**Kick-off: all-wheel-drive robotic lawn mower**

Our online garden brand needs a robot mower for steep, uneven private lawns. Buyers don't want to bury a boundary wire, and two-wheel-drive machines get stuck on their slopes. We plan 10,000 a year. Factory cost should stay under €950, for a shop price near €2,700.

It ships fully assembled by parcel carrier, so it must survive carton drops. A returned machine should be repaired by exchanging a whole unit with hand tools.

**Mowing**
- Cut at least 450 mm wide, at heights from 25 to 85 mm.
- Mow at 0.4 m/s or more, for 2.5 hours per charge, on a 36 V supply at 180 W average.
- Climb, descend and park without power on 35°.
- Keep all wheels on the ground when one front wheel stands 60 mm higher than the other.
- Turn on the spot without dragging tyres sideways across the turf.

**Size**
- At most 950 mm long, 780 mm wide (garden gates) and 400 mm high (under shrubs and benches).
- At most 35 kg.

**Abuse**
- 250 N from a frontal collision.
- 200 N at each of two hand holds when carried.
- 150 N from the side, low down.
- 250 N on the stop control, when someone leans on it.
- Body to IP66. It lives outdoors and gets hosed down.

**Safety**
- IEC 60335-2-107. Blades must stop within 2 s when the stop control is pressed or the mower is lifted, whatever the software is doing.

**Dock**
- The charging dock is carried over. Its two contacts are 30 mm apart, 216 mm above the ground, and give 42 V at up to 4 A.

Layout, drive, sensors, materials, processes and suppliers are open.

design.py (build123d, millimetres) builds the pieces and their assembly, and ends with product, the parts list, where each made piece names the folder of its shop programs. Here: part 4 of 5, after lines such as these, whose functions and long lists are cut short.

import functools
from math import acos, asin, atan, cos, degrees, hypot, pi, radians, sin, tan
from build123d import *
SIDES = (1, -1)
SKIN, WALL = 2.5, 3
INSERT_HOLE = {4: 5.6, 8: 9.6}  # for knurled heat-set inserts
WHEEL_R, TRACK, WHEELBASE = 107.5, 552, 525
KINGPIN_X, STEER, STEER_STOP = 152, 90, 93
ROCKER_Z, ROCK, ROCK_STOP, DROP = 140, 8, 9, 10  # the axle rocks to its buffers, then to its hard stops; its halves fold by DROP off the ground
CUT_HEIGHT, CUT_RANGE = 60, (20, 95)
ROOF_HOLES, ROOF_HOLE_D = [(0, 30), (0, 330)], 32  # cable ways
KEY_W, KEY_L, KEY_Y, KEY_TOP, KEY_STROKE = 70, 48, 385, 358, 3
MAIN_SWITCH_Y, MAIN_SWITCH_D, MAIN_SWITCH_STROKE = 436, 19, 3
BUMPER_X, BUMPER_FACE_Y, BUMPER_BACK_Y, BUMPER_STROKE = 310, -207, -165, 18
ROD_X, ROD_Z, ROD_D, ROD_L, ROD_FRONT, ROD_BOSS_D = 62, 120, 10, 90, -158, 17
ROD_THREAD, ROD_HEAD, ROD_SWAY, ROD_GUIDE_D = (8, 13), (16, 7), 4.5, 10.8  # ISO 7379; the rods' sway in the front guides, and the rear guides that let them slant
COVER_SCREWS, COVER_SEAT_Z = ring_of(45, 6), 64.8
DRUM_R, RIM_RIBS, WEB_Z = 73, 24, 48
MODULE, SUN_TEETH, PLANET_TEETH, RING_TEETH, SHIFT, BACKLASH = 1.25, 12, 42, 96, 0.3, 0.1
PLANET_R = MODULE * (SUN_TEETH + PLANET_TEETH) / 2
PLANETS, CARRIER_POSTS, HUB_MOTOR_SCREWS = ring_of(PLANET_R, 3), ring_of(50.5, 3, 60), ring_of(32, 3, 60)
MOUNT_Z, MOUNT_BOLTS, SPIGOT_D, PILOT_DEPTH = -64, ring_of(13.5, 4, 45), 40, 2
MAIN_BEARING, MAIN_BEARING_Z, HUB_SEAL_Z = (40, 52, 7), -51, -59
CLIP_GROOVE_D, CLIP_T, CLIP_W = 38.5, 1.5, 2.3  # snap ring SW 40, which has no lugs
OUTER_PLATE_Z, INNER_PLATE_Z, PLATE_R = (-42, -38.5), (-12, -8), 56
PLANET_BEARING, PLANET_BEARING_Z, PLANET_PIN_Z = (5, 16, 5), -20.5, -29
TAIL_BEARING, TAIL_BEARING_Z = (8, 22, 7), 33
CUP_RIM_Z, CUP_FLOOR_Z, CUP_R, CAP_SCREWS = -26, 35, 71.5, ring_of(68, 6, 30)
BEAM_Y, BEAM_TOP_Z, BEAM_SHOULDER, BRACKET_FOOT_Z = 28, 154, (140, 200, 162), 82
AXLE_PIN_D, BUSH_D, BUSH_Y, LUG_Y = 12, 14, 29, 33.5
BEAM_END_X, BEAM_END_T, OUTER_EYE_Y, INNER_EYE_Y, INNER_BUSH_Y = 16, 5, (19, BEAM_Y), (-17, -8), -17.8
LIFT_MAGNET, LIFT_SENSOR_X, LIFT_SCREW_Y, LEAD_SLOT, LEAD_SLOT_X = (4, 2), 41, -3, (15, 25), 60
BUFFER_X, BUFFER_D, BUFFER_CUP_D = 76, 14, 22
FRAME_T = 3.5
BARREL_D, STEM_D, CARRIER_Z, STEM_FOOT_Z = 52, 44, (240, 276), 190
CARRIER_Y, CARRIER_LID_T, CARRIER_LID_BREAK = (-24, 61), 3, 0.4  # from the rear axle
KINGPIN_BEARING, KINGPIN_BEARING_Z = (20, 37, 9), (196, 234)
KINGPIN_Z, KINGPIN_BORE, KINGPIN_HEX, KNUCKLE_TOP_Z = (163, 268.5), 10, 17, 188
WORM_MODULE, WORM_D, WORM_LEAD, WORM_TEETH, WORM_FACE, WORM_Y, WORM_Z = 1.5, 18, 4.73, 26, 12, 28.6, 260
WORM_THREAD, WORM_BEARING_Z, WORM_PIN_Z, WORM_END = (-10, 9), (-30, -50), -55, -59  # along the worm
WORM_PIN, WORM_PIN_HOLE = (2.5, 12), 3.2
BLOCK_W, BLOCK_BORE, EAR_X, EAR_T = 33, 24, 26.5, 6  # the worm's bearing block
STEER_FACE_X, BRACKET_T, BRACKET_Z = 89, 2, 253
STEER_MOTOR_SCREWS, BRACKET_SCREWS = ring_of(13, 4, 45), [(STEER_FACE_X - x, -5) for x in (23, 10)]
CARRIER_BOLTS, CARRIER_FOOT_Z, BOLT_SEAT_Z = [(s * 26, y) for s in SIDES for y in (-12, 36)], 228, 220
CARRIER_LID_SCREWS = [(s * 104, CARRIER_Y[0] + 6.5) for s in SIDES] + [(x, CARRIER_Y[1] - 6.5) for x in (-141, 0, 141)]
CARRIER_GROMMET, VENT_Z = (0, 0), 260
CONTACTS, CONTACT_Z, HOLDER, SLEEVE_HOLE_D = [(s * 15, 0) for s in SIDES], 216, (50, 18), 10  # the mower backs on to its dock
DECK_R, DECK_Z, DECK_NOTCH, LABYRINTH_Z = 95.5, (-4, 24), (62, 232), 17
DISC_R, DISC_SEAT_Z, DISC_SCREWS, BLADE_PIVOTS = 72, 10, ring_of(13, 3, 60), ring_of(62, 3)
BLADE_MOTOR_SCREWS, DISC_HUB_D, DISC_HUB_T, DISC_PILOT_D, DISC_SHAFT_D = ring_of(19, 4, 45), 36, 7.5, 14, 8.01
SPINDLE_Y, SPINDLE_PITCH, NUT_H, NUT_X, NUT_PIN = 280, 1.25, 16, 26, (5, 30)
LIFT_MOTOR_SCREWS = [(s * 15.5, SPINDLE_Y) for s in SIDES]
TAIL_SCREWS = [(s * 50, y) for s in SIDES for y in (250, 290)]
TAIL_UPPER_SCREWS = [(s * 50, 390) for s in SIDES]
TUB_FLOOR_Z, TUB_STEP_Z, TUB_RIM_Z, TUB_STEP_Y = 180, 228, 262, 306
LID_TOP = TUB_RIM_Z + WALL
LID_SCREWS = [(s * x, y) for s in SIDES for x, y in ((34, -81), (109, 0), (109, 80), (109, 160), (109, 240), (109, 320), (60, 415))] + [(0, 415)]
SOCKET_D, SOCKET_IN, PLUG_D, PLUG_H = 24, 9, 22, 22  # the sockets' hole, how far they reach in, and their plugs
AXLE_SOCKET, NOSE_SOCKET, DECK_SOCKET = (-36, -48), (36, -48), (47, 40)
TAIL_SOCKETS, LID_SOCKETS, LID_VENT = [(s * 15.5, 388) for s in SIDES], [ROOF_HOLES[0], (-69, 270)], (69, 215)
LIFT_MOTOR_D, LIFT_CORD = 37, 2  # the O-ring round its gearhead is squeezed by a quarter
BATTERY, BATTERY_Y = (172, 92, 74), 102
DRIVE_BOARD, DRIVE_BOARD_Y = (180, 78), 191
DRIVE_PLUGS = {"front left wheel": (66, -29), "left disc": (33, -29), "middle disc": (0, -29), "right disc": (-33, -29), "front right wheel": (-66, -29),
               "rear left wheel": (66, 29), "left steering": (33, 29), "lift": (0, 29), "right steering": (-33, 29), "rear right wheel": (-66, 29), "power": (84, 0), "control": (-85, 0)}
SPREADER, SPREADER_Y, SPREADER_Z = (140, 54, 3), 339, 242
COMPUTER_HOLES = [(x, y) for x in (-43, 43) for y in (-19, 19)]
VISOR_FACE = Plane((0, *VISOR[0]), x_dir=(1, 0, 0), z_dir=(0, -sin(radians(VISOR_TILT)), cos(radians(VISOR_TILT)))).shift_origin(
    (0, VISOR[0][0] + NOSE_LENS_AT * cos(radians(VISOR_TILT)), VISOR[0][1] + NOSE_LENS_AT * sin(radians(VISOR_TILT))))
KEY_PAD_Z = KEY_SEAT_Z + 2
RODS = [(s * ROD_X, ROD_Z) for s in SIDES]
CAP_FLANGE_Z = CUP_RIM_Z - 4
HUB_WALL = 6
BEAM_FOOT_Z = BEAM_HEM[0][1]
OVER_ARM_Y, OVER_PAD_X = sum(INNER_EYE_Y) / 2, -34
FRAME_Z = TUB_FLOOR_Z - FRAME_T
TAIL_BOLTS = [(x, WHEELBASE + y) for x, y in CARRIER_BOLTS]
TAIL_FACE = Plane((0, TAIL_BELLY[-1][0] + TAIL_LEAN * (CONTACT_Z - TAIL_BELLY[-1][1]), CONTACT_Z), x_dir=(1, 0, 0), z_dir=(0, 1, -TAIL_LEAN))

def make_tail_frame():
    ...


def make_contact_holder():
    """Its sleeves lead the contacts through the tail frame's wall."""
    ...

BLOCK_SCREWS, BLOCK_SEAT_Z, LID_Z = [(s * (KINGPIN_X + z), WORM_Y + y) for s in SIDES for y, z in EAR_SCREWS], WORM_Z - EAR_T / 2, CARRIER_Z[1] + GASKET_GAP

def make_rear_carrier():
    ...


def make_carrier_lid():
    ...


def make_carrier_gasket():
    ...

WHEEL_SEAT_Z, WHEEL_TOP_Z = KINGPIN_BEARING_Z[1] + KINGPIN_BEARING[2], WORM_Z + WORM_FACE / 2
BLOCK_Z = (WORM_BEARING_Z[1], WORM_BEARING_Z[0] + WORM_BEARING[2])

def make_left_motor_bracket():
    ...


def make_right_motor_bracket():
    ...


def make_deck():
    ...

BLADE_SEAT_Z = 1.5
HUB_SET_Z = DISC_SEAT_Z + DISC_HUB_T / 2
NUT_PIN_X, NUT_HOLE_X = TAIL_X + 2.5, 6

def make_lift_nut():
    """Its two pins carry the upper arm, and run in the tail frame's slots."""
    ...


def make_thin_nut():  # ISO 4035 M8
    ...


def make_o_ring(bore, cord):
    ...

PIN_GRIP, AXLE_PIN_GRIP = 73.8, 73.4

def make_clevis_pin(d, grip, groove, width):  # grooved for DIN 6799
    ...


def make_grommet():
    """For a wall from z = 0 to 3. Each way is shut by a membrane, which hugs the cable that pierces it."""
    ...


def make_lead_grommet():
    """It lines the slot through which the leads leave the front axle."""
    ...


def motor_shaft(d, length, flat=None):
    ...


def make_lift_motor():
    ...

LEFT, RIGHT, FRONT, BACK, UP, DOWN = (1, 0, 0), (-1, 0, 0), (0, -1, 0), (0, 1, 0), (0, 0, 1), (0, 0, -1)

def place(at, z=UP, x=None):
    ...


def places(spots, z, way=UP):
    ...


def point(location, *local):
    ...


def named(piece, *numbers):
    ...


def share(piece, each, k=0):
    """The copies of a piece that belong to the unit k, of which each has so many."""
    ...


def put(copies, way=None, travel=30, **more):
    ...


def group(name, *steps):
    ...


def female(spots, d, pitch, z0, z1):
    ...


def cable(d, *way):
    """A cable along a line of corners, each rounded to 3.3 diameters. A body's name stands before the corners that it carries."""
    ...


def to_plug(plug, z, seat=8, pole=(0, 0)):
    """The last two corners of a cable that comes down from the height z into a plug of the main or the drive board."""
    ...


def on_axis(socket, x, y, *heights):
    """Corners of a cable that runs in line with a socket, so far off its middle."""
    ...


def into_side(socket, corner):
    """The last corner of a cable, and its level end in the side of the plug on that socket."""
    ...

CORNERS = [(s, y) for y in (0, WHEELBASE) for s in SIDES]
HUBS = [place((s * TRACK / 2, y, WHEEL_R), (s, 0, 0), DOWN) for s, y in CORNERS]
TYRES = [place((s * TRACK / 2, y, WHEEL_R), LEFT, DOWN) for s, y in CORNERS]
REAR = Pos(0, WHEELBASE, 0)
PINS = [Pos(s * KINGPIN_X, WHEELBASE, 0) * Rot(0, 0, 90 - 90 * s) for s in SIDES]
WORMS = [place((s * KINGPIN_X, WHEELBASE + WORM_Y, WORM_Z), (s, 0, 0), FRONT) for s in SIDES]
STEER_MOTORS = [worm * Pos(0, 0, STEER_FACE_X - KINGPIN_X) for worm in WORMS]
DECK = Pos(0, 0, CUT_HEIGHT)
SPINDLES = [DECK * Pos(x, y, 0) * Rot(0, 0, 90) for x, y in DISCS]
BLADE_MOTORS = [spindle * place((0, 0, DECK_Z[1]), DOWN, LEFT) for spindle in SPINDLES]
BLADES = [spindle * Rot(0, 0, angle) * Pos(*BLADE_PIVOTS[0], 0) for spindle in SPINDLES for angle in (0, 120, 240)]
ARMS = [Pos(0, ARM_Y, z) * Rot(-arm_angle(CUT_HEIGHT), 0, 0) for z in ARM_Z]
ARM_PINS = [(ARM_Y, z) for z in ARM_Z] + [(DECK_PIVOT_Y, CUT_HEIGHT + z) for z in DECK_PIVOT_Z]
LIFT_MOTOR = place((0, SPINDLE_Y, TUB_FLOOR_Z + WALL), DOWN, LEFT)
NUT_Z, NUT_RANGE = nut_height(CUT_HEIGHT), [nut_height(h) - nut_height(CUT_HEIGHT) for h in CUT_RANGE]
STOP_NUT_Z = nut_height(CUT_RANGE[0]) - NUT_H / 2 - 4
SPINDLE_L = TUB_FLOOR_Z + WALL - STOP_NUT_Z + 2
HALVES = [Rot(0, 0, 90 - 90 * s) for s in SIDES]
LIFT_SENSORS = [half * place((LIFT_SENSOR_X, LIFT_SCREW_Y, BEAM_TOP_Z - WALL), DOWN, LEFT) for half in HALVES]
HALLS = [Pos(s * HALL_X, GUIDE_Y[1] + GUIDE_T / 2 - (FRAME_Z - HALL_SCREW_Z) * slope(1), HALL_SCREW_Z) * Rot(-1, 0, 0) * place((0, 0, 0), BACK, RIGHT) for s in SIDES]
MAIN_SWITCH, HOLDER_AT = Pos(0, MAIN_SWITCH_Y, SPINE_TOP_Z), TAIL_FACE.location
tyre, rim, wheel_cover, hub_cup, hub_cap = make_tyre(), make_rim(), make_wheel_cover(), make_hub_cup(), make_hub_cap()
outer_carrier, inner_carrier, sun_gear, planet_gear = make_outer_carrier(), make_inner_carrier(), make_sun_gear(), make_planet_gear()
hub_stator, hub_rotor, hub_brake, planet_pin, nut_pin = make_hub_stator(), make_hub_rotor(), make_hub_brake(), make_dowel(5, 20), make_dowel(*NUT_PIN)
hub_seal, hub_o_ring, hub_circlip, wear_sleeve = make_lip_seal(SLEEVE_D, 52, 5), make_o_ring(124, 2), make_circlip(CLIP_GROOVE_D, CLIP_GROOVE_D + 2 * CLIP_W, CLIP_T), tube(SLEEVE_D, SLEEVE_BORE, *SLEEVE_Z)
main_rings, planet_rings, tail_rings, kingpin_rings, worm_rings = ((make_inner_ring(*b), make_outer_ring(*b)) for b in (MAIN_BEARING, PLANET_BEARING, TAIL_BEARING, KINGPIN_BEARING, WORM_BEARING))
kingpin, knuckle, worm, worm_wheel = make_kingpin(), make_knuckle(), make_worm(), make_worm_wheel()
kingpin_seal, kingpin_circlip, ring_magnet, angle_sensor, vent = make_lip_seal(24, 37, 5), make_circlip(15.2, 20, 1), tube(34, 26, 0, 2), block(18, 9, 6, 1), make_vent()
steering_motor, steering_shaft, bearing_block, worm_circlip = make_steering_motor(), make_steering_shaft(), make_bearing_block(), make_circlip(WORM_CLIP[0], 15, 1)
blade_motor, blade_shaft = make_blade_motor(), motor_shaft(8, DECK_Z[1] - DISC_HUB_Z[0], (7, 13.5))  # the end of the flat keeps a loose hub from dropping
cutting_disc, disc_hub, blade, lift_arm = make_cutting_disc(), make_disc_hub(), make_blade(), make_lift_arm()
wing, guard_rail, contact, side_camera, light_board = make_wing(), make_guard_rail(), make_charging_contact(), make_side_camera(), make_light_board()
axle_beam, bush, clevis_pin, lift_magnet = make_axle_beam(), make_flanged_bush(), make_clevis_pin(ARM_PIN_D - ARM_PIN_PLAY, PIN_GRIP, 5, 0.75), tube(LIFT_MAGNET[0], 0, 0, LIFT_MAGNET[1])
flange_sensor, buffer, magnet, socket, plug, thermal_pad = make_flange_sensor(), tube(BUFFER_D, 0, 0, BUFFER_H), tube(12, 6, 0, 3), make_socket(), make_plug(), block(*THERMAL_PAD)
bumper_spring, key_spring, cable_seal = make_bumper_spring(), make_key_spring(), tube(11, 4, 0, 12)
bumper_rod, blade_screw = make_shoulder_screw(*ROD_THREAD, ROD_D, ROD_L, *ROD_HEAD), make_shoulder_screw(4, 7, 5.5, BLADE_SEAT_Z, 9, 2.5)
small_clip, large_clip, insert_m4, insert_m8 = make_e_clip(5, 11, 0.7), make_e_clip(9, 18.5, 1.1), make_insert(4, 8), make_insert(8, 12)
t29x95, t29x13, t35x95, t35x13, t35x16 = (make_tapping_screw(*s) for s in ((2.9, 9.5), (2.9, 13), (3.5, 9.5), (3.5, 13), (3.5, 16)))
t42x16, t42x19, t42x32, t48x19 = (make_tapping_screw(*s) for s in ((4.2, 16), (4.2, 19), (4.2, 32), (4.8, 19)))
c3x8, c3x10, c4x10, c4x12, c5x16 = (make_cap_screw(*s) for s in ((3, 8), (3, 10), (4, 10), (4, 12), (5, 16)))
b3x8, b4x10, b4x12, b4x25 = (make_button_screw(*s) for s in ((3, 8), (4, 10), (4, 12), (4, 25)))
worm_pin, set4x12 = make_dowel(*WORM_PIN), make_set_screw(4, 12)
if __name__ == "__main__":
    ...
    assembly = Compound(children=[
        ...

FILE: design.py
        *[place((x, ROD_FRONT, z), BACK) * insert_m8 for x, z in RODS],  # Bumper insert
        *[place((x, ROD_FRONT, z), BACK) * bumper_rod for x, z in RODS],  # Bumper rod
        *[place((x, ROD_FRONT, z), BACK) * bumper_spring for x, z in RODS],  # Bumper spring
        *[place((x, ROD_FRONT + ROD_L + ROD_HEAD[1], z), BACK) * magnet for x, z in RODS],  # Bumper magnet
        *[at * flange_sensor for at in HALLS],  # Bumper sensor
        *[at * Pos(0, 0, 6) * c3x10 for at in HALLS + LIFT_SENSORS],  # Sensor screw

        *[at * axle_beam for at in HALVES],  # Axle beam
        *[half * place((0, y, ROCKER_Z), way) * bush for half in HALVES for y, way in ((BUSH_Y, BACK), (INNER_BUSH_Y, FRONT))],  # Axle bush
        HALVES[1] * make_lead_grommet(),  # Lead grommet-1
        *[at * flange_sensor for at in LIFT_SENSORS],  # Lift sensor
        *[half * Pos(-LIFT_SENSOR_X, OVER_ARM_Y, BEAM_TOP_Z) * lift_magnet for half in HALVES],  # Lift magnet
        place((0, AXLE_PIN_GRIP / 2, ROCKER_Z), BACK) * make_clevis_pin(AXLE_PIN_D - 0.04, AXLE_PIN_GRIP, 9, 1.15),  # Axle pin-1
        place((0, -AXLE_PIN_GRIP / 2 - 0.02, ROCKER_Z), FRONT, LEFT) * large_clip,  # Axle clip-1
        *[place((s * BUFFER_X, 0, FRAME_Z), DOWN) * buffer for s in SIDES],  # Axle buffer

        make_tail_frame(),  # Tail frame-1
        *[at * t48x19 for at in places(TAIL_SCREWS, FRAME_Z, DOWN) + places(TAIL_UPPER_SCREWS, TUB_STEP_Z - FRAME_T, DOWN)],  # Tail frame screw
        HOLDER_AT * make_contact_holder(),  # Contact holder-1
        HOLDER_AT * Pos(0, 0, WALL) * b4x10,  # Holder screw-1
        *[HOLDER_AT * at * contact for at in places(CONTACTS, WALL)],  # Charging contact
        REAR * make_rear_carrier(),  # Rear carrier-1
        REAR * Pos(*CARRIER_GROMMET, CARRIER_Z[0]) * make_grommet(),  # Grommet-1
        *[at * c5x16 for at in places(TAIL_BOLTS, BOLT_SEAT_Z, DOWN)],  # Carrier bolt
        REAR * Pos(0, 0, CARRIER_Z[1]) * make_carrier_gasket(),  # Carrier gasket-1
        REAR * Pos(0, 0, LID_Z) * make_carrier_lid(),  # Carrier lid-1
        *[REAR * at * b4x12 for at in places(CARRIER_LID_SCREWS, LID_Z + CARRIER_LID_T)],  # Carrier lid screw
        *[REAR * place((s * KINGPIN_X, -BARREL_D / 2 - 1, VENT_Z), FRONT) * vent for s in SIDES],  # Vent
        *[at * kingpin for at in PINS],  # Kingpin
        *[at * knuckle for at in PINS],  # Knuckle
        *[at * Pos(0, 0, z) * kingpin_rings[0] for at in PINS for z in KINGPIN_BEARING_Z],  # Kingpin bearing inner ring
        *[at * Pos(0, 0, z) * kingpin_rings[1] for at in PINS for z in KINGPIN_BEARING_Z],  # Kingpin bearing outer ring
        *[at * Pos(0, 0, STEM_FOOT_Z) * kingpin_seal for at in PINS],  # Kingpin seal
        *[at * worm_wheel for at in PINS],  # Worm wheel
        *[at * Pos(0, 0, WHEEL_TOP_Z + 0.03) * kingpin_circlip for at in PINS],  # Kingpin circlip
        *[at * Pos(0, 0, WHEEL_TOP_Z) * ring_magnet for at in PINS],  # Ring magnet
        *[REAR * Pos(s * KINGPIN_X, -12, LID_Z - 6) * angle_sensor for s in SIDES],  # Angle sensor
        *[at * worm for at in WORMS],  # Worm
        *[at * bearing_block for at in WORMS],  # Bearing block
        *[at * Pos(0, 0, z) * worm_rings[0] for at in WORMS for z in WORM_BEARING_Z],  # Worm bearing inner ring
        *[at * Pos(0, 0, z) * worm_rings[1] for at in WORMS for z in WORM_BEARING_Z],  # Worm bearing outer ring
        *[at * Pos(0, 0, BLOCK_Z[0] - 1.03) * worm_circlip for at in WORMS],  # Worm circlip
        *[REAR * at * c4x12 for at in places(BLOCK_SCREWS, BLOCK_SEAT_Z + EAR_T)],  # Block screw
        *[at * place((-WORM_PIN[1] / 2, 0, WORM_PIN_Z), LEFT) * worm_pin for at in WORMS],  # Worm pin
        *[at * steering_motor for at in STEER_MOTORS],  # Steering motor
        *[at * steering_shaft for at in STEER_MOTORS],  # Steering motor shaft
        *[motor * at * b3x8 for motor in STEER_MOTORS for at in places(STEER_MOTOR_SCREWS, BRACKET_T)],  # Steering motor screw
        REAR * make_left_motor_bracket(),  # Left motor bracket-1
        REAR * make_right_motor_bracket(),  # Right motor bracket-1
        *[REAR * Pos(s * x, y, BRACKET_Z + BRACKET_T) * b4x10 for s in SIDES for x, y in BRACKET_SCREWS],  # Bracket screw

        *[at * tyre for at in TYRES],  # Tyre
        *[at * rim for at in HUBS],  # Rim
        *[at * wheel_cover for at in HUBS],  # Wheel cover
        *[hub * at * b4x25 for hub in HUBS for at in places(COVER_SCREWS, COVER_SEAT_Z)],  # Wheel screw
        *[hub * at * insert_m4 for hub in HUBS for at in places(COVER_SCREWS, WEB_Z)],  # Cup insert
        *[at * hub_cup for at in HUBS],  # Hub cup
        *[at * hub_cap for at in HUBS],  # Hub cap
        *[hub * at * t29x13 for hub in HUBS for at in places(CAP_SCREWS, CAP_FLANGE_Z, DOWN)],  # Hub cap screw
        *[at * Pos(0, 0, CUP_RIM_Z - 0.75) * hub_o_ring for at in HUBS],  # Hub O-ring
        *[at * Pos(0, 0, HUB_SEAL_Z) * hub_seal for at in HUBS],  # Hub seal
        *[at * wear_sleeve for at in HUBS],  # Wear sleeve
        *[at * Pos(0, 0, MAIN_BEARING_Z) * main_rings[0] for at in HUBS],  # Hub bearing inner ring
        *[at * Pos(0, 0, MAIN_BEARING_Z) * main_rings[1] for at in HUBS],  # Hub bearing outer ring
        *[at * Pos(0, 0, MAIN_BEARING_Z - CLIP_T - 0.03) * hub_circlip for at in HUBS],  # Hub circlip
        *[at * Pos(0, 0, TAIL_BEARING_Z) * tail_rings[0] for at in HUBS],  # Tail bearing inner ring
        *[at * Pos(0, 0, TAIL_BEARING_Z) * tail_rings[1] for at in HUBS],  # Tail bearing outer ring
        *[at * outer_carrier for at in HUBS],  # Outer carrier
        *[at * cable_seal for at in [hub * Pos(0, 0, MOUNT_Z - 8) for hub in HUBS] + [pin * Pos(0, 0, KINGPIN_Z[0] - 2) for pin in PINS]],  # Cable seal
        *[at * inner_carrier for at in HUBS],  # Inner carrier
        *[hub * at * c4x12 for hub in HUBS for at in places(CARRIER_POSTS, INNER_PLATE_Z[1])],  # Post screw
        *[hub * at * c5x16 for hub in HUBS for at in places(MOUNT_BOLTS, MOUNT_Z - HUB_WALL - 0.12, DOWN)],  # Hub bolt
        *[hub * at * planet_pin for hub in HUBS for at in places(PLANETS, PLANET_PIN_Z)],  # Planet pin
        *[hub * Rot(0, 0, angle) * Pos(PLANET_R, 0, 0) * planet_gear for hub in HUBS for angle in (0, 120, 240)],  # Planet gear
        *[hub * at * planet_rings[0] for hub in HUBS for at in places(PLANETS, PLANET_BEARING_Z)],  # Planet bearing inner ring
        *[hub * at * planet_rings[1] for hub in HUBS for at in places(PLANETS, PLANET_BEARING_Z)],  # Planet bearing outer ring
        *[at * sun_gear for at in HUBS],  # Sun gear
        *[at * hub_stator for at in HUBS],  # Wheel motor stator
        *[at * hub_rotor for at in HUBS],  # Wheel motor rotor
        *[at * hub_brake for at in HUBS],  # Wheel brake
        *[hub * at * c4x10 for hub in HUBS for at in places(HUB_MOTOR_SCREWS, INNER_PLATE_Z[0], DOWN)],  # Wheel motor screw

        LIFT_MOTOR * make_lift_motor(),  # Lift motor-1
        LIFT_MOTOR * motor_shaft(8, SPINDLE_L),  # Lift spindle-1
        *[at * c3x8 for at in places(LIFT_MOTOR_SCREWS, TUB_FLOOR_Z, DOWN)],  # Lift motor screw
        LIFT_MOTOR * Pos(0, 0, -LIFT_CORD / 2) * make_o_ring(LIFT_MOTOR_D, LIFT_CORD),  # Lift O-ring-1
        Pos(0, SPINDLE_Y, NUT_Z) * make_lift_nut(),  # Lift nut-1
        *[place((s * NUT_PIN_X, SPINDLE_Y, NUT_Z), (-s, 0, 0)) * nut_pin for s in SIDES],  # Nut pin
        Pos(0, SPINDLE_Y, STOP_NUT_Z) * make_thin_nut(),  # Stop nut-1
        *[at * lift_arm for at in ARMS],  # Lift arm
        *[place((PIN_GRIP / 2, y, z), LEFT) * clevis_pin for y, z in ARM_PINS],  # Arm pin
        *[place((-PIN_GRIP / 2 - 0.02, y, z), RIGHT, BACK) * small_clip for y, z in ARM_PINS],  # Arm clip
        DECK * make_deck(),  # Deck-1
        *[at * blade_motor for at in BLADE_MOTORS],  # Blade motor
        *[at * blade_shaft for at in BLADE_MOTORS],  # Blade motor shaft
        *[motor * at * b4x10 for motor in BLADE_MOTORS for at in places(BLADE_MOTOR_SCREWS, SKIN)],  # Blade motor screw
        *[at * disc_hub for at in SPINDLES],  # Disc hub
        *[at * place((15.5, 0, HUB_SET_Z), LEFT) * set4x12 for at in SPINDLES],  # Hub set screw
        *[at * cutting_disc for at in SPINDLES],  # Cutting disc
        *[spindle * at * b4x10 for spindle in SPINDLES for at in places(DISC_SCREWS, DISC_SEAT_Z - WALL, DOWN)],  # Disc screw
        *[at * place((0, 0, BLADE_SEAT_Z), DOWN) * insert_m4 for at in BLADES],  # Disc insert
        *[at * place((0, 0, BLADE_SEAT_Z), DOWN) * blade_screw for at in BLADES],  # Blade screw
        *[at * blade for at in BLADES],  # Blade
    ])

    SILVER, GRAPHITE, BLACK, GREY = "#c4c8cf paint", "#44484f plastic", "#1c1d21 plastic", "#8d929b plastic"
    CAST, STEEL, BRASS = "aluminium", "stainless steel", "brass"

    made = {
        "Tub": ("PP-GF30", BLACK), "Tub lid": ("PP-GF30", BLACK), "Heat spreader": ("aluminium 5052-H32", CAST), "Heat sink": ("aluminium 6063-T6", CAST),
        "Driver cooler": ("aluminium A380", CAST), "Cooler gasket": ("foam", "black foam"), "Spreader gasket": ("foam", "black foam"),
        "Main board": ("FR4", "green"), "Drive board": ("FR4", "green"), "Light board": ("FR4", "green"),
        "Body shell": ("ASA", SILVER), "Left sill": ("ASA", SILVER), "Right sill": ("ASA", SILVER),
        "Visor": ("ASA", GRAPHITE), "Nose lens": ("PC", "#6cb8ff plastic"), "Spine": ("ASA", GRAPHITE),
        "Camera head": ("ASA", GRAPHITE), "Head window": ("PC", "#0b0c10 plastic"), "Camera bar": ("aluminium 5052-H32", CAST),
        "Stop key": ("ASA", "#e0202c plastic"), "Key spring": ("stainless steel 304", STEEL),
        "Left pod": ("PP-GF30", "#2a2c33 plastic"), "Right pod": ("PP-GF30", "#2a2c33 plastic"), "Charging contact": ("brass C260", "nickel"), "Contact holder": ("PA6-GF30", BLACK),
        "Wing": ("ASA", SILVER), "Left wing cover": ("ASA", SILVER), "Right wing cover": ("ASA", SILVER), "Guard rail": ("PP", BLACK),
        "Nose frame": ("aluminium A380", CAST), "Chin": ("ASA", "#33363c plastic"), "Bumper": ("PC-ABS", "#232428 plastic"),
        "Bumper lens": ("PC", "#5ff0dc plastic"), "Bumper spring": ("stainless steel 304", STEEL),
        "Axle beam": ("aluminium A380", "#33363c paint"),
        "Tail frame": ("aluminium A380", "#2a2c33 paint"), "Rear carrier": ("aluminium A380", CAST), "Carrier gasket": ("foam", "black foam"),
        "Carrier lid": ("aluminium 5052-H32", CAST), "Kingpin": ("stainless steel 303", STEEL), "Knuckle": ("aluminium A380", "#44484f paint"),
        "Worm": ("case-hardening steel 16MnCr5", "steel"), "Bearing block": ("aluminium 6063-T6", CAST),
        "Left motor bracket": ("galvanised steel DX51D", "zinc steel"), "Right motor bracket": ("galvanised steel DX51D", "zinc steel"),
        "Tyre": ("rubber EPDM", "black rubber"), "Rim": ("PA6-GF30", "#4a4d55 plastic"), "Wheel cover": ("ASA", GREY),
        "Hub cup": ("PBT-GF30", BLACK), "Hub cap": ("PBT-GF30", BLACK), "Outer carrier": ("aluminium A380", CAST), "Inner carrier": ("aluminium A380", CAST),
        "Planet gear": ("acetal (POM)", "white plastic"), "Sun gear": ("sintered steel", "steel"),
        "Lift nut": ("acetal (POM)", "white plastic"), "Lift arm": ("PA6-GF30", BLACK), "Deck": ("PP-GF30", BLACK),
        "Disc hub": ("aluminium 6061-T6", CAST), "Cutting disc": ("PA6-GF30", BLACK), "Blade": ("stainless steel 420", STEEL),
    }
    standard = {  # every machine screw carries a thread-locking patch
        "TAPPING 2.9x9.5": ["Light screw"], "TAPPING 2.9x13": ["Camera screw", "Hub cap screw"], "TAPPING 3.5x9.5": ["Board screw"],
        "TAPPING 3.5x13": ["Visor screw", "Head screw", "Wing screw", "Spreader screw"], "TAPPING 3.5x16": ["Lid screw", "Sill screw"], "TAPPING 4.2x16": ["Spine screw", "Rail screw", "Hanger screw", "Cooler screw"],
        "TAPPING 4.2x19": ["Front shell screw"], "TAPPING 4.2x32": ["Rear shell screw"], "TAPPING 4.8x19": ["Pod screw", "Nose frame screw", "Tail frame screw"],
        "ISO4762 M3x8": ["Computer screw", "Lift motor screw"], "ISO4762 M3x10": ["Sensor screw"], "ISO4762 M4x10": ["Wheel motor screw"], "ISO4762 M4x12": ["Post screw", "Block screw"],
        "ISO4762 M5x16": ["Hub bolt", "Carrier bolt"], "ISO7380 M3x8": ["Steering motor screw"], "ISO7380 M4x10": ["Bracket screw", "Blade motor screw", "Disc screw", "Sill tab screw", "Holder screw"],
        "ISO7380 M4x12": ["Chin screw", "Carrier lid screw"], "ISO7380 M4x25": ["Wheel screw"], "ISO4026 M4x12": ["Hub set screw"],
        "ISO4035 M8": ["Stop nut"], "ISO2338 5x20": ["Planet pin"], "ISO2338 2.5x12": ["Worm pin"], "MAGNET 4x2": ["Lift magnet"],
        "DIN6799 5": ["Arm clip"], "DIN6799 9": ["Axle clip"], "ORING 124x2": ["Hub O-ring"], "ORING 37x2": ["Lift O-ring"],
    }
    male = lambda d, pitch, z0, z1: [{"male": True, "d": d, "pitch": pitch, "from": [0, 0, z0], "to": [0, 0, z1]}]
    WHEEL_MOTOR = "brushless outrunner motor 36 V 45 W, 380 rpm, 1.1 N m at 1.5 A, with Hall sensors and a spring-applied brake of 1.2 N m"
    STEERING_MOTOR = "brushless motor 32 mm with 24:1 gearhead, 36 V 45 W, 300 rpm, 1.1 N m at 1.5 A, with Hall sensors"
    BLADE_MOTOR = "brushless motor 57 mm, 36 V 100 W, 4500 rpm, 0.18 N m at 2.8 A, IP67, with Hall sensors"
    LIFT_DRIVE = "gearmotor 37 mm, 36 V 10 W, 150 rpm, 0.3 N m, with encoder, shaft seal and M8 lead screw"
    STOP_SWITCH = "snap-in push switch 12 mm, two normally closed contacts that open at 1 of its 4 mm, 48 V 3 A, IP67"
    POWER_SWITCH = "snap-in latching push switch 19 mm, 48 V 2 A, IP67"
    units = {  # what it is, material, finish, grams, and anything more
        "Lid seal": ("silicone cord ring 3 mm", "silicone", "grey rubber", 11), "Grommet": ("cable entry grommet 26 mm for four cables, with membranes", "rubber EPDM", "black rubber", 4),
        "Socket": ("keyed snap-in panel socket, 24 poles of 5 A, with seal, for a hole of 24, IP67", "PA6", BLACK, 14, {"threads": male(PLUG_D, 1, 2, 8)}),
        "Plug": ("keyed overmoulded plug, 24 poles of 5 A, with coupling nut, IP67", "PA6", BLACK, 16, {"threads": female([(0, 0)], PLUG_D, 1, 2.5, 8)}),
        "Battery": ("lithium-ion battery pack 36 V 15 Ah 540 Wh, 40 A, with protection board, enable input, fuse and thermistor", "ABS", "#24406e plastic", 2700),
        "Thermal pad": ("self-adhesive thermal pad 142 x 11 x 2, 3 W/mK", "rubber", "#9db4d0 rubber", 9),
        "Main switch": (POWER_SWITCH, "PA6", GRAPHITE, 12), "Main switch button": (POWER_SWITCH, "PA6", GRAPHITE, 1),
        **{name: (f"brass heat-set insert M{d} x {length}, knurled, for a hole of {INSERT_HOLE[d]}", "brass C360", BRASS, grams, {"threads": female([(0, 0)], d, pitch, 0, -length)})
           for name, d, pitch, length, grams in (("Cup insert", 4, 0.7, 8, 1), ("Disc insert", 4, 0.7, 8, 1), ("Bumper insert", 8, 1.25, 12, 2.5))},
        "Battery pad": ("self-adhesive foam pad 150 x 60 x 7", "foam", "dark grey foam", 5),
        "Vision computer": ("vision computer module with radio, 12 V 10 W", "aluminium", "black paint", 95, {"threads": female(COMPUTER_HOLES, 3, 0.5, 0, 7)}),
        "Camera module": ("sealed stereo camera and time-of-flight module 5 V 2 W, M12 lenses, IP67", "aluminium", "#555a66 paint", 40),
        "Side camera": ("sealed camera 13 mm with socket, 5 V 0.5 W", "aluminium", "black paint", 7),
        "Stop switch": (STOP_SWITCH, "PA6", BLACK, 8), "Stop switch plunger": (STOP_SWITCH, "PA6", "red plastic", 1),
        "Keypad": ("self-adhesive membrane keypad, four keys, 5 V", "PET", GRAPHITE, 3),
        "Satellite receiver": ("RTK satellite receiver with antenna and inertial sensor, 5 V 1 W, IP67", "ABS", "white plastic", 55),
        "Bumper rod": ("shoulder screw ISO 7379 10 x 90 M8, 12.9, zinc flake", "alloy steel 42CrMo4", "zinc steel", 70, {"threads": male(ROD_THREAD[0], 1.25, 0, -ROD_THREAD[1])}),
        "Bumper magnet": ("ring magnet 12 x 6 x 3, axial", "steel", "nickel", 2), "Nut pin": ("grooved pin ISO 8741 5 x 30, stainless", "stainless steel 304", STEEL, 5),
        "Lead grommet": ("open oval grommet for a hole of 15 x 25 in a wall of 3", "rubber EPDM", "black rubber", 1), "Tub vent": ("snap-in membrane vent for a hole of 8, IP67", "TPE", "grey rubber", 1),
        "Bumper sensor": ("sealed Hall sensor 5 V, flange type", "PBT-GF30", BLACK, 5), "Lift sensor": ("sealed reed switch, normally open, 48 V 0.5 A, shuts by 2.5 mT and opens by 1 mT, flange type", "PBT-GF30", BLACK, 5),
        "Axle bush": ("flanged polymer bush 12 x 14 x 11", "acetal (POM)", "#d8c87a plastic", 1), "Axle buffer": ("self-adhesive rubber buffer 14 x 11", "rubber EPDM", "black rubber", 2),
        "Vent": ("screw-in membrane vent M6 x 0.75", "stainless steel 304", "blackened steel", 2, {"threads": male(6, 0.75, 0, -5)}),
        **{f"{where} bearing {ring} ring": (f"ball bearing {size}-2RS", "bearing steel 100Cr6", "steel", weight)
           for where, size, *grams in (("Kingpin", 6904, 13, 24), ("Hub", 6808, 13, 20), ("Planet", 625, 2, 3), ("Tail", 608, 4, 8), ("Worm", 6001, 7, 14)) for ring, weight in zip(("inner", "outer"), grams)},
        "Cable seal": ("cable seal sleeve 11 x 4 x 12, for a bore of 10", "rubber EPDM", "black rubber", 1),
        "Kingpin seal": ("lip seal 24 x 37 x 5 with dust lip", "rubber NBR", "black rubber", 5), "Hub seal": ("lip seal 40 x 52 x 5 with dust lip", "rubber NBR", "black rubber", 7),
        "Wear sleeve": ("shaft wear sleeve 40 x 40.6 x 8, hardened and ground", "stainless steel 420", STEEL, 2),
        "Worm wheel": ("throated worm wheel, CuSn12, module 1.5, 26 teeth, single start, right hand, hexagon bore 17", "phosphor bronze", "bronze", 115),
        "Kingpin circlip": ("circlip DIN 471 16 x 1", "spring steel", "blackened steel", 1, {"flexible": True}), "Hub circlip": ("snap ring SW 40 x 1.5, without lugs", "spring steel", "blackened steel", 3, {"flexible": True}),
        "Worm circlip": ("circlip DIN 471 12 x 1", "spring steel", "blackened steel", 0.5, {"flexible": True}),
        "Ring magnet": ("ring magnet 34 x 26 x 2, diametric", "steel", "nickel", 6), "Angle sensor": ("magnetic angle sensor 5 V, off axis, analogue output", "PBT-GF30", BLACK, 2),
        "Steering motor": (STEERING_MOTOR, "steel", "steel", 310, {"threads": female(STEER_MOTOR_SCREWS, 3, 0.5, 0, -7)}), "Steering motor shaft": (STEERING_MOTOR, "steel", "steel", 6),
        "Wheel motor stator": (WHEEL_MOTOR, "steel", "copper", 545, {"threads": female(HUB_MOTOR_SCREWS, 4, 0.7, INNER_PLATE_Z[1], INNER_PLATE_Z[1] + 7)}), "Wheel motor rotor": (WHEEL_MOTOR, "steel", "zinc steel", 360),
        "Wheel brake": (WHEEL_MOTOR, "steel", "blackened steel", 250),
        "Lift motor": (LIFT_DRIVE, "steel", "steel", 200, {"threads": female([(x, 0) for x, _ in LIFT_MOTOR_SCREWS], 3, 0.5, 0, -7)}),
        "Lift spindle": (LIFT_DRIVE, "stainless steel 304", STEEL, 35, {"threads": male(8, SPINDLE_PITCH, 8, SPINDLE_L)}),
        "Arm pin": ("grooved clevis pin 6 x 78, stainless", "stainless steel 304", STEEL, 18), "Axle pin": ("grooved clevis pin 12 x 78, stainless", "stainless steel 304", STEEL, 75),
        "Blade motor": (BLADE_MOTOR, "aluminium", "black paint", 480, {"threads": female(BLADE_MOTOR_SCREWS, 4, 0.7, 0, -8)}), "Blade motor shaft": (BLADE_MOTOR, "stainless steel 304", STEEL, 12),
        "Blade screw": ("blade shoulder screw M4 x 7, zinc flake, with thread lock", "bolt steel 23MnB4", "zinc steel", 2, {"threads": male(4, 0.7, 0, -7)}),
    }
    pieces = {name: {"folder": name.lower().replace(" ", "_"), "material": material, "finish": finish} for name, (material, finish) in made.items()}
    pieces |= {name: {"bought": size, **({"finish": STEEL, "material": "stainless steel 304"} if "screw" in name or "bolt" in name else {})} for size, names in standard.items() for name in names}
    pieces |= {name: {"bought": u[0], "material": u[1], "finish": u[2], "grams": u[3], **(u[4] if len(u) > 4 else {})} for name, u in units.items()}
    pieces["Lift nut"]["threads"] = female([(0, 0)], 8, SPINDLE_PITCH, -NUT_H / 2, NUT_H / 2)

    bodies = {"frame": ["Tub-1"], "stop key": ["Stop key-1"], "stop plunger": ["Stop switch plunger-1"], "main switch": ["Main switch button-1"],
              **{body: [f"{p}-{k + 1}" for p in ("Axle beam", "Lift sensor", "Lift magnet")] + [f"Sensor screw-{k + 3}", *share("Axle bush", 2, k)] for k, body in enumerate(("front axle", "wheel drop"))},
              "bumper": ["Bumper-1", "Bumper lens-1", "Light board-2", *share("Light screw", 2, 1), *share("Bumper insert", 2), *share("Bumper rod", 2), *share("Bumper magnet", 2)],
              "lift nut": ["Lift nut-1", *share("Nut pin", 2)], "lift spindle": ["Lift spindle-1", "Stop nut-1"], "lower arm": ["Lift arm-1"], "upper arm": ["Lift arm-2"],
              "deck": ["Deck-1", *share("Blade motor", 3), *share("Blade motor screw", 12), *share("Arm pin", 2, 1), *share("Arm clip", 2, 1)]}
    bodies["wheel drop"].append("Lead grommet-1")
    hinge = lambda name, on, at, axis, **more: {"name": name, "type": "hinge", "on": on, "moves": name, "at": list(at), "axis": axis, **more}
    slide = lambda name, at, axis, travel, on="frame", **more: {"name": name, "type": "slide", "on": on, "moves": name, "at": list(at), "axis": axis, "range": travel, **more}
    joints = [hinge("front axle", "frame", (0, 0, ROCKER_Z), BACK, range=[-ROCK, ROCK], holds_by="load"),
              hinge("wheel drop", "front axle", (0, 0, ROCKER_Z), FRONT, range=[0, DROP], holds_by="load"),
              slide("bumper", (0, ROD_FRONT, ROD_Z), BACK, [0, BUMPER_STROKE]),  # struck at one end it also turns by up to 4 degrees
              slide("stop key", (0, KEY_Y, KEY_TOP), DOWN, [0, KEY_STROKE]),
              slide("stop plunger", (0, KEY_Y, KEY_PAD_Z), DOWN, [0, KEY_STROKE]),
              slide("main switch", point(MAIN_SWITCH, 0, 0, 0), DOWN, [0, MAIN_SWITCH_STROKE], holds_by=["Main switch-1", "Main switch button-1"]),
              slide("lift nut", (0, SPINDLE_Y, NUT_Z), UP, NUT_RANGE), hinge("lift spindle", "frame", (0, SPINDLE_Y, NUT_Z), UP),
              hinge("upper arm", "frame", (0, *ARM_PINS[1]), RIGHT), hinge("lower arm", "frame", (0, *ARM_PINS[0]), RIGHT), hinge("deck", "upper arm", (0, *ARM_PINS[3]), RIGHT)]
    couples = [{"follows": "lift spindle", "drive": "lift nut", "ratio": -360 / SPINDLE_PITCH, "between": ["Lift spindle-1", "Lift nut-1"]}]
    drives = [{"joint": "lift nut", "by": ["Lift motor-1", "Lift spindle-1"], "rated": 250, "peak": 400, "speed": 3}]
    joins = [["Battery pad-1", "Battery-1", "glue"], ["Nose lens-1", "Visor-1", "glue"], ["Bumper lens-1", "Bumper-1", "glue"], ["Keypad-1", "Spine-1", "glue"],
             ["Satellite receiver-1", "Body shell-1", "glue"], ["Stop switch-1", "Body shell-1", "snap"], ["Stop nut-1", "Lift spindle-1", "glue"], ["Axle clip-1", "Axle pin-1", "snap"], ["Tub vent-1", "Tub lid-1", "snap"],
             ["Main switch-1", "Spine-1", "snap"], ["Grommet-1", "Rear carrier-1", "snap"], ["Lead grommet-1", "Axle beam-2", "snap"], ["Heat sink-1", "Heat spreader-1", "glue"], ["Spreader gasket-1", "Heat spreader-1", "glue"]]
    joins += [[pin, "Lift nut-1", "press"] for pin in share("Nut pin", 2)] + [[c, "Contact holder-1", "press"] for c in share("Charging contact", 2)]
    joins += [[f"Socket-{k + 1}", wall, "snap"] for k, wall in enumerate(["Tub-1"] * 5 + ["Tub lid-1"] * 2)]
    joins += [[f"Arm clip-{n}", f"Arm pin-{n}", "snap"] for n in (1, 2, 3, 4)]
    steering_steps, pod_steps, half_steps = [], [], []
    for k, (s, side) in enumerate(zip(SIDES, ("left", "right"))):
        n, cover, bracket, outward, inward = k + 1, f"{side.title()} wing cover-1", f"{side.title()} motor bracket-1", (s, 0, 0), (-s, 0, 0)
        rings, worm_pairs = ([[f"{where} bearing {ring} ring-{2 * k + m}" for ring in ("inner", "outer")] for m in (1, 2)] for where in ("Kingpin", "Worm"))
        bodies[f"{side} steering"] = [f"{p}-{n}" for p in ("Knuckle", "Kingpin", "Worm wheel", "Kingpin circlip", "Ring magnet")] + [r[0] for r in rings] + [f"Cable seal-{n + 4}"]
        bodies[f"{side} worm"] = [f"{p}-{n}" for p in ("Worm", "Worm pin", "Worm circlip", "Steering motor shaft")] + [r[0] for r in worm_pairs]
        joints += [hinge(f"{side} steering", "frame", point(PINS[k], 0, 0, WORM_Z), UP, range=[-STEER, STEER]), hinge(f"{side} worm", "frame", point(WORMS[k], 0, 0, 0), LEFT)]
        couples.append({"follows": f"{side} worm", "drive": f"{side} steering", "ratio": WORM_TEETH, "between": [f"Worm-{n}", f"Worm wheel-{n}"]})
        drives.append({"joint": f"{side} steering", "by": [f"Steering motor-{n}", f"Steering motor shaft-{n}"], "rated": 11, "peak": 17, "speed": 69})  # carrier packed with grease, efficiency 0.4
        joins += [[f"Kingpin-{n}", f"Knuckle-{n}", "press"], [f"Kingpin seal-{n}", "Rear carrier-1", "press"], [f"Kingpin circlip-{n}", f"Kingpin-{n}", "snap"],
                  [f"Ring magnet-{n}", f"Worm wheel-{n}", "glue"], [f"Angle sensor-{n}", "Carrier lid-1", "glue"], [f"Cable seal-{n + 4}", f"Kingpin-{n}", "press"],
                  [f"Thermal pad-{n}", "Driver cooler-1", "glue"], [f"Head window-{n}", f"Camera head-{n}", "glue"], [f"Side camera-{n}", cover, "glue"], [f"Bumper insert-{n}", "Bumper-1", "press"],
                  [f"Bumper magnet-{n}", f"Bumper rod-{n}", "glue"], [f"Lift magnet-{n}", f"Axle beam-{n}", "glue"], [f"Axle buffer-{n}", "Nose frame-1", "glue"], [f"Worm pin-{n}", f"Steering motor shaft-{n}", "press"]]
        joins += [[c, f"Axle beam-{n}", "press"] for c in share("Axle bush", 2, k)] + [j for inner, outer in rings for j in ([inner, f"Kingpin-{n}", "press"], [outer, "Rear carrier-1", "press"])]
        joins += [[f"Worm circlip-{n}", f"Worm-{n}", "snap"]] + [j for inner, outer in worm_pairs for j in ([inner, f"Worm-{n}", "press"], [outer, f"Bearing block-{n}", "press"])]
        steering_steps += [
            put(f"Vent-{n}", FRONT), put(rings[0], DOWN), put(f"Kingpin seal-{n}", DOWN),
            group(f"{side} kingpin", put(f"Knuckle-{n}"), put(f"Kingpin-{n}", UP), put(f"Cable seal-{n + 4}", DOWN)), put(f"@{side} kingpin", DOWN, 90),
            put(rings[1], UP, 60), put(f"Worm wheel-{n}", UP, 40), put(f"Kingpin circlip-{n}", UP), put(f"Ring magnet-{n}", UP),
            group(f"{side} steering drive", put(f"Bearing block-{n}"), put(worm_pairs[0], outward), put(f"Worm-{n}", outward, 50), put(worm_pairs[1], inward), put(f"Worm circlip-{n}", inward),
                  group(f"{side} steering motor", put(bracket), put([f"Steering motor-{n}", f"Steering motor shaft-{n}"], inward, 40), put(share("Steering motor screw", 4, k), outward)),
                  put(f"@{side} steering motor", inward), put(f"Worm pin-{n}", FRONT)),
            put(f"@{side} steering drive", path=[[-0.2, 1.3, 3.5], [-0.1, 0.3, 2.5], [-0.8, 0, 8], [0, 0, 35]]), put(share("Block screw", 4, k) + share("Bracket screw", 2, k), UP, 40)]
        half_steps += [group(f"{side} half", put(f"Axle beam-{n}"), put(f"Axle bush-{2 * k + 1}", (0, s, 0)), put(f"Axle bush-{2 * k + 2}", (0, -s, 0)),
                             put([f"Lift magnet-{n}", f"Lift sensor-{n}"], DOWN, 40), put(f"Sensor screw-{k + 3}", DOWN, 40)), put(f"@{side} half", outward, 100)]
        pod_steps += [
            put(f"Wing-{n}", UP, 60),
            group(f"{side} cover", put(cover), put(f"Side camera-{n}", FRONT)), put(f"@{side} cover", UP, 60), put(share("Wing screw", 4, k), DOWN, 100),
            put(f"Guard rail-{n}", DOWN), put(share("Rail screw", 3, k), DOWN, 60)]

    hub_steps, wheel_steps, WHEELS = [], [], [f"{end} {side} wheel" for end in ("front", "rear") for side in ("left", "right")]
    for k, (wheel, hub, (s, _)) in enumerate(zip(WHEELS, HUBS, CORNERS)):
        n, on, outward, inward = k + 1, ("front axle", "wheel drop", "left steering", "right steering")[k], (s, 0, 0), (-s, 0, 0)
        one, some = lambda *names: [f"{p}-{n}" for p in names], lambda p, count: share(p, count, k)
        bodies[on] += one("Outer carrier", "Cable seal", "Inner carrier", "Wheel motor stator", "Wheel brake", "Hub bearing inner ring", "Hub circlip", "Wear sleeve") + some("Hub bolt", 4) + [
            c for p in ("Post screw", "Wheel motor screw", "Planet pin", "Planet bearing inner ring") for c in some(p, 3)]
        bodies[wheel] = one("Tyre", "Rim", "Wheel cover", "Hub cup", "Hub cap", "Hub O-ring", "Hub seal", "Hub bearing outer ring", "Tail bearing outer ring") + [
            c for p in ("Wheel screw", "Cup insert", "Hub cap screw") for c in some(p, 6)]
        bodies[f"{wheel} rotor"] = one("Wheel motor rotor", "Sun gear", "Tail bearing inner ring")
        joints += [hinge(wheel, on, point(hub, 0, 0, 0), LEFT), hinge(f"{wheel} rotor", on, point(hub, 0, 0, 0), LEFT)]
        drives.append({"joint": wheel, "by": one("Wheel motor stator", "Wheel motor rotor"), "rated": 8, "peak": 12, "speed": 270, "brake": True})  # 0.5 m/s and 4 J, which brakes and bumper take up within its stroke
        joins += [one(a, b) + [how] for a, b, how in (
            ("Hub bearing inner ring", "Outer carrier", "press"), ("Hub bearing outer ring", "Hub cap", "press"), ("Hub seal", "Hub cap", "press"), ("Hub circlip", "Outer carrier", "snap"),
            ("Tail bearing outer ring", "Hub cup", "press"), ("Tail bearing inner ring", "Wheel motor rotor", "press"), ("Sun gear", "Wheel motor rotor", "glue"), ("Cable seal", "Outer carrier", "press"),
            ("Wear sleeve", "Outer carrier", "press"))]
        joins += [[c, f"Hub cup-{n}", "press"] for c in some("Cup insert", 6)]  # all inserts are knurled and set with heat
        for m, spot in enumerate(PLANETS):
            p, planet = 3 * k + m + 1, f"{wheel} planet {m + 1}"
            bodies[planet] = [f"Planet gear-{p}", f"Planet bearing outer ring-{p}"]
            joints.append(hinge(planet, on, point(hub, *spot, PLANET_BEARING_Z), LEFT))
            couples.append({"follows": planet, "drive": wheel, "ratio": RING_TEETH / PLANET_TEETH, "between": [f"Planet gear-{p}", f"Hub cup-{n}"]})
            joins += [bodies[planet] + ["press"], [f"Planet pin-{p}", f"Outer carrier-{n}", "press"], [f"Planet bearing inner ring-{p}", f"Planet pin-{p}", "press"]]
        couples.append({"follows": f"{wheel} rotor", "drive": f"{wheel} planet 1", "ratio": -PLANET_TEETH / SUN_TEETH, "between": [f"Sun gear-{n}", f"Planet gear-{3 * k + 1}"]})
        hub_steps.append([
            group(f"{wheel} hub", put(one("Outer carrier")), put(one("Cable seal"), inward), put(some("Planet pin", 3), outward), put(some("Planet gear", 3), outward),
                  *[put([f"Planet bearing {ring} ring-{3 * k + m}" for ring in ("inner", "outer")], outward) for m in (1, 2, 3)],
                  group(f"{wheel} motor", put(one("Inner carrier")), put(one("Wheel motor stator", "Wheel motor rotor", "Wheel brake"), outward), put(some("Wheel motor screw", 3), inward), put(one("Sun gear"), inward)),
                  put(f"@{wheel} motor", outward), put(some("Post screw", 3), outward, 60),
                  group(f"{wheel} cap", put(one("Hub cap")), put(one("Hub bearing inner ring", "Hub bearing outer ring"), outward), put(one("Hub O-ring"), outward)),
                  put(f"@{wheel} cap", inward, 45), put(one("Hub circlip"), inward), put(one("Wear sleeve"), inward), put(one("Hub seal"), inward),
                  group(f"{wheel} cup", put(one("Hub cup")), put(some("Cup insert", 6), outward), put(one("Tail bearing inner ring", "Tail bearing outer ring"), inward, 70)),
                  put(f"@{wheel} cup", outward, 75), put(some("Hub cap screw", 6), inward, 50)),
            put(f"@{wheel} hub", outward), put(some("Hub bolt", 4), inward, 20)])
        wheel_steps += [
            group(f"{wheel} tyre", put(one("Rim")), put(one("Tyre"), outward, 110)), put(f"@{wheel} tyre", outward, 110), put(one("Wheel cover"), outward), put(some("Wheel screw", 6), outward)]

    disc_steps, DISC_NAMES = [], ["left disc", "middle disc", "right disc"]
    for k, disc in enumerate(DISC_NAMES):
        n = k + 1
        bodies[disc] = [f"{p}-{n}" for p in ("Cutting disc", "Disc hub", "Hub set screw", "Blade motor shaft")] + [c for p in ("Disc screw", "Disc insert", "Blade screw") for c in share(p, 3, k)]
        joints.append(hinge(disc, "deck", point(SPINDLES[k], 0, 0, DISC_SEAT_Z), UP))
        drives.append({"joint": disc, "by": [f"Blade motor-{n}", f"Blade motor shaft-{n}"], "rated": 0.18, "peak": 0.33, "speed": 27000})
        joins += [[c, f"Cutting disc-{n}", "press"] for c in share("Disc insert", 3, k)]
        for b in range(3 * k, 3 * k + 3):
            bodies[f"blade {b + 1}"] = [f"Blade-{b + 1}"]
            joints.append(hinge(f"blade {b + 1}", disc, point(BLADES[b], 0, 0, 0), UP, holds_by="load"))
        disc_steps += [group(disc, put(f"Cutting disc-{n}"), *[put(share(p, 3, k), DOWN) for p in ("Disc insert", "Blade", "Blade screw")]), put(f"@{disc}", DOWN), put(share("Disc screw", 3, k), DOWN)]

    # Each unit is wired on the bench up to its plug, which is screwed on to the closed tub just before the unit is offered up.
    PLUG_PATH = [[0, 0, -5.7], [0, 40, 0], [0, 0, -80]]
    order = [
        put("Tub-1"), put(share("Socket", 5), DOWN), put(["Lift motor-1", "Lift spindle-1"], UP, 190), put(share("Lift motor screw", 2), DOWN), put("Lift O-ring-1", UP, 90),
        group("cooler", put("Driver cooler-1"), put("Cooler gasket-1", UP, 40), put(share("Thermal pad", 2), UP)), put("@cooler", DOWN, 40), put(share("Cooler screw", 6), DOWN, 60),
        put(["Drive board-1", "Main board-1"], UP, 60), put(share("Board screw", 10), UP, 70),
        group("computer", put("Heat spreader-1"), put("Vision computer-1", UP), put(share("Computer screw", 4), DOWN), put("Heat sink-1", DOWN), put("Spreader gasket-1", DOWN, 60)),
        put("@computer", UP, 80), put(share("Spreader screw", 4), UP),
        put("Battery-1", UP, 85), put("Battery pad-1", UP), put("Lid seal-1", UP),
        group("lid", put("Tub lid-1"), put(named("Socket", 6, 7), UP), put("Tub vent-1", UP)), put("@lid", UP), put(share("Lid screw", len(LID_SCREWS)), UP),
        group("tail", put("Tail frame-1"),
              group("contacts", put("Contact holder-1"), put(share("Charging contact", 2), tuple(TAIL_FACE.z_dir))), put("@contacts", tuple(TAIL_FACE.z_dir)), put("Holder screw-1", tuple(TAIL_FACE.z_dir)),
              group("rear carrier", put("Rear carrier-1"), put("Grommet-1", UP, 50), *steering_steps, *hub_steps[2], *hub_steps[3], put("Carrier gasket-1", UP),
                    group("carrier lid", put("Carrier lid-1"), put(share("Angle sensor", 2), DOWN)), put("@carrier lid", UP), put(share("Carrier lid screw", 5), UP)),
              put("@rear carrier", UP, 40), put(share("Carrier bolt", 4), DOWN, 40)),
        put(named("Plug", 4, 5), DOWN), put("@tail", DOWN, 90), put(share("Tail frame screw", 6), DOWN),
        group("top", put("Body shell-1"),
              group("visor", put("Visor-1"), put("Nose lens-1", tuple(VISOR_FACE.z_dir)), put("Light board-1", DOWN), put(share("Light screw", 2), DOWN)), put("@visor", UP, 60), put(share("Visor screw", 2), UP),
              put("Satellite receiver-1", UP), put(["Stop switch-1", "Stop switch plunger-1"], UP), put(share("Key spring", 2), UP), put("Stop key-1", UP, 45),
              group("spine", put("Spine-1"), put("Keypad-1", UP), put(["Main switch-1", "Main switch button-1"], UP, 40), *[step for k, way in enumerate((FRONT, BACK)) for inward in [(0, -way[1], 0)] for step in (
                  group(f"head {k + 1}", put(f"Camera head-{k + 1}"), put(f"Head window-{k + 1}", way), put(f"Camera bar-{k + 1}", inward, 60), put(f"Camera module-{k + 1}", inward, 70), put(share("Camera screw", 2, k), inward, 70)),
                  put(f"@head {k + 1}", way), put(named("Head screw", k + 1, k + 3), DOWN))]),
              put("@spine", UP, 60), put(share("Spine screw", 6), DOWN)),
        put(named("Plug", 6, 7), UP), put("@top", UP, 150), put(share("Front shell screw", 2) + share("Rear shell screw", 4), DOWN, 40),
        group("nose frame", put("Nose frame-1"), put(share("Axle buffer", 2), DOWN), put(share("Bumper sensor", 2), BACK, 10), put(share("Sensor screw", 2), BACK, 15)),
        put("@nose frame", DOWN, 40), put(share("Nose frame screw", 5), DOWN), put(["Left sill-1", "Right sill-1"], DOWN, 120), put(share("Sill screw", 4) + share("Sill tab screw", 2), DOWN),
        put("Chin-1", DOWN, 80), put(share("Chin screw", 2), DOWN, 80), put(share("Bumper spring", 2), FRONT, 60),
        group("bumper", put("Bumper-1"), put(share("Bumper insert", 2), BACK), put("Bumper lens-1", BACK, 60), put("Light board-2", BACK, 40), put(share("Light screw", 2, 1), BACK, 40)),
        put("@bumper", FRONT, 50), put(share("Bumper rod", 2), BACK, 120), put(share("Bumper magnet", 2), BACK),
        group("axle", *half_steps, put("Lead grommet-1", UP), *hub_steps[0], *hub_steps[1]), put(named("Plug", 1, 2), path=PLUG_PATH),
        put("@axle", DOWN, 70), put("Axle pin-1", BACK, 85), put("Axle clip-1", DOWN),
        put(["Left pod-1", "Right pod-1"], DOWN, 90), put(share("Pod screw", 6), DOWN), put(share("Hanger screw", 4), DOWN, 90), *pod_steps,
        group("deck", put("Deck-1"), *[step for n in (1, 2, 3) for step in (
            put([f"Blade motor-{n}", f"Blade motor shaft-{n}"], UP), put(share("Blade motor screw", 4, n - 1), DOWN), put(f"Disc hub-{n}", DOWN), put(f"Hub set screw-{n}", BACK, 100))],
              put(share("Lift arm", 2), BACK), put(share("Arm pin", 2, 1), LEFT, 85), put(share("Arm clip", 2, 1), UP, 12)),
        put("Plug-3", path=PLUG_PATH), put("@deck", path=[[0, -7, 0], [0, 0, -130]]), put(share("Arm pin", 2), LEFT, 85), put(share("Arm clip", 2), UP, 12),
        put("Lift nut-1", DOWN, 60), put("Nut pin-1", LEFT, 40), put("Nut pin-2", RIGHT, 40), put("Stop nut-1", DOWN), *wheel_steps, *disc_steps]

    # Rails. 36 V, 19 A rated and 31 A at all the choppers' limits, from the battery through 4 mm2 leads and the 30 A fuse F1 of the main board;
    # the main switch closes the pack's enable input, and without it the pack's own switch leaves every rail dead.
    # 36 V from the stop relay K1 (40 A, 60 V DC), through 4 mm2 leads to the drive board; the controller measures both sides of K1, and so finds a welded contact.
    # 12 V, 2 A from the main board's first converter for the vision computer and the relay; 5 V, 2 A from the second for lights and sensors;
    # 5 V, 0.5 A from the drive board's converter for Hall sensors and encoders; 3.3 V, 0.3 A from a regulator on each board;
    # 42 V, 4 A from the charging contacts through fuse F3 and a diode to the battery.
    # Each wheel, disc and steering motor has an L6235 (2.8 A, 5.6 A peak) on the drive board, and one lead for its phases and Hall sensors;
    # the choppers limit wheels and steering to 2.3 A and discs to 5.1 A. The angle sensors join the steering leads, and a divider brings each one's 5 V into the controller's range.
    # The four wheel brakes (36 V, 0.11 A each) share the wheel leads and one switch on the drive board; without current they hold the mower on a slope.
    # The lift motor has a DRV8871, limited to 0.36 A, and its encoder shares the lead. Worms and lift screw lock themselves. There are no fans.
    # One contact of the stop switch lies in the coil circuit of K1; the other in the line SAFE, whose gates on the drive board brake wheels, steering and lift.
    # SAFE runs on through both lift sensors as the line CUT, whose gate brakes the discs: they stop within two seconds when the key is pressed or the front wheels drop,
    # whatever the controllers do. The main controller reads both lines, and keeps them and K1 off until a key of the keypad is pressed.
    # A resistor and a resettable fuse across K1 keep the drivers awake to short the windings; a diode returns the braking energy to the battery, with a suppressor behind it.
    # Bumper sensors, keypad, receiver (with the tilt sensor) and lights go to the main board's controller, and the four cameras to the vision computer.
    # Inside the tub a harness joins the boards to seven sockets. The side cameras and the lights have plugs of their own.
    # From the kingpins' seals on, the rear wheels' leads are loose fine-stranded cores in a braided sleeve, which twist freely, with a bow of slack under the carrier's lid.
    GAP_X, OVER_LID, XT60_POLE = BATTERY[0] / 2 + 6.5, LID_TOP + 13, 3.6
    (CONTROL_SOCKET, CAMERA_SOCKET), CAMERA_HOLE = LID_SOCKETS, ROOF_HOLES[1]
    CARRIER_WAY, COMPUTER_Z, FRONT_ROW = (CARRIER_GROMMET[0], WHEELBASE + CARRIER_GROMMET[1]), SPREADER_Z + SPREADER[2] + 5, DRIVE_BOARD_Y + DRIVE_PLUGS["middle disc"][1]
    FLOOR_IN, STEP_IN, LID_IN = TUB_FLOOR_Z + SOCKET_IN, TUB_STEP_Z + SOCKET_IN, LID_TOP - SOCKET_IN
    FLOOR_OUT, STEP_OUT, FLOOR_END, LID_END = TUB_FLOOR_Z - 15, TUB_STEP_Z - 15, TUB_FLOOR_Z - PLUG_H, LID_TOP + PLUG_H
    MOTOR_Z, UNDER_LID, IN_BEAM = CUT_HEIGHT + DECK_Z[1] + 30, LID_Z - 2.5, BEAM_FOOT_Z + 3
    cables = [  # in the tub
        cable(4, *to_plug("main: control", 253)[::-1], (-GAP_X, 10, 253), (-GAP_X, 165, 253), *to_plug("drive: control", 253)),
        cable(4, *to_plug("main: computer", 235)[::-1], (GAP_X, 10, 235), (GAP_X, 60, 226), (GAP_X, 275, 226), (80, 300, 247), (80, SPREADER_Y, COMPUTER_Z), (55, SPREADER_Y, COMPUTER_Z)),
        cable(3, (0, SPINDLE_Y, 247), (0, SPINDLE_Y, 258), *to_plug("drive: lift", 258)),
        cable(3, *on_axis(AXLE_SOCKET, 0, -8, FLOOR_IN, 239), *to_plug("main: lift", 239)),
        cable(3, *on_axis(TAIL_SOCKETS[1], 0, -6, STEP_IN, 247), (-GAP_X, 374, 247), (-GAP_X, 14, 248), *to_plug("main: charge", 248)),
        cable(2, *on_axis(CONTROL_SOCKET, 5, 8, LID_IN, 247), (5, BATTERY_Y - BATTERY[1] / 2, 247)),
        cable(4, *into_side(CAMERA_SOCKET, (-20, CAMERA_SOCKET[1], LID_IN + 2))[::-1], (-20, SPREADER_Y - 31, COMPUTER_Z)),
        *[cable(3, *on_axis(NOSE_SOCKET, x, -5, FLOOR_IN, 234), *to_plug(f"main: {name}", 234)) for x, name in ((6, "left bumper"), (0, "bumper light"), (-6, "right bumper"))],
        *[cable(3, *on_axis(CONTROL_SOCKET, x, y, LID_IN), *to_plug(f"main: {name}", 230)) for x, y, name in ((-7, 0, "stop"), (0, 5, "keypad"), (7, 0, "receiver"), (0, -5, "nose light"))],
        *[cable(4, *on_axis(DECK_SOCKET, 0, y, FLOOR_IN, 203), (GAP_X, 28 + y, 203), (GAP_X, 100, z), (GAP_X, FRONT_ROW, z), *to_plug(f"drive: {disc}", z)) for disc, y, z in zip(DISC_NAMES, (2, -2.5, -7), (236, 248, 253))]]
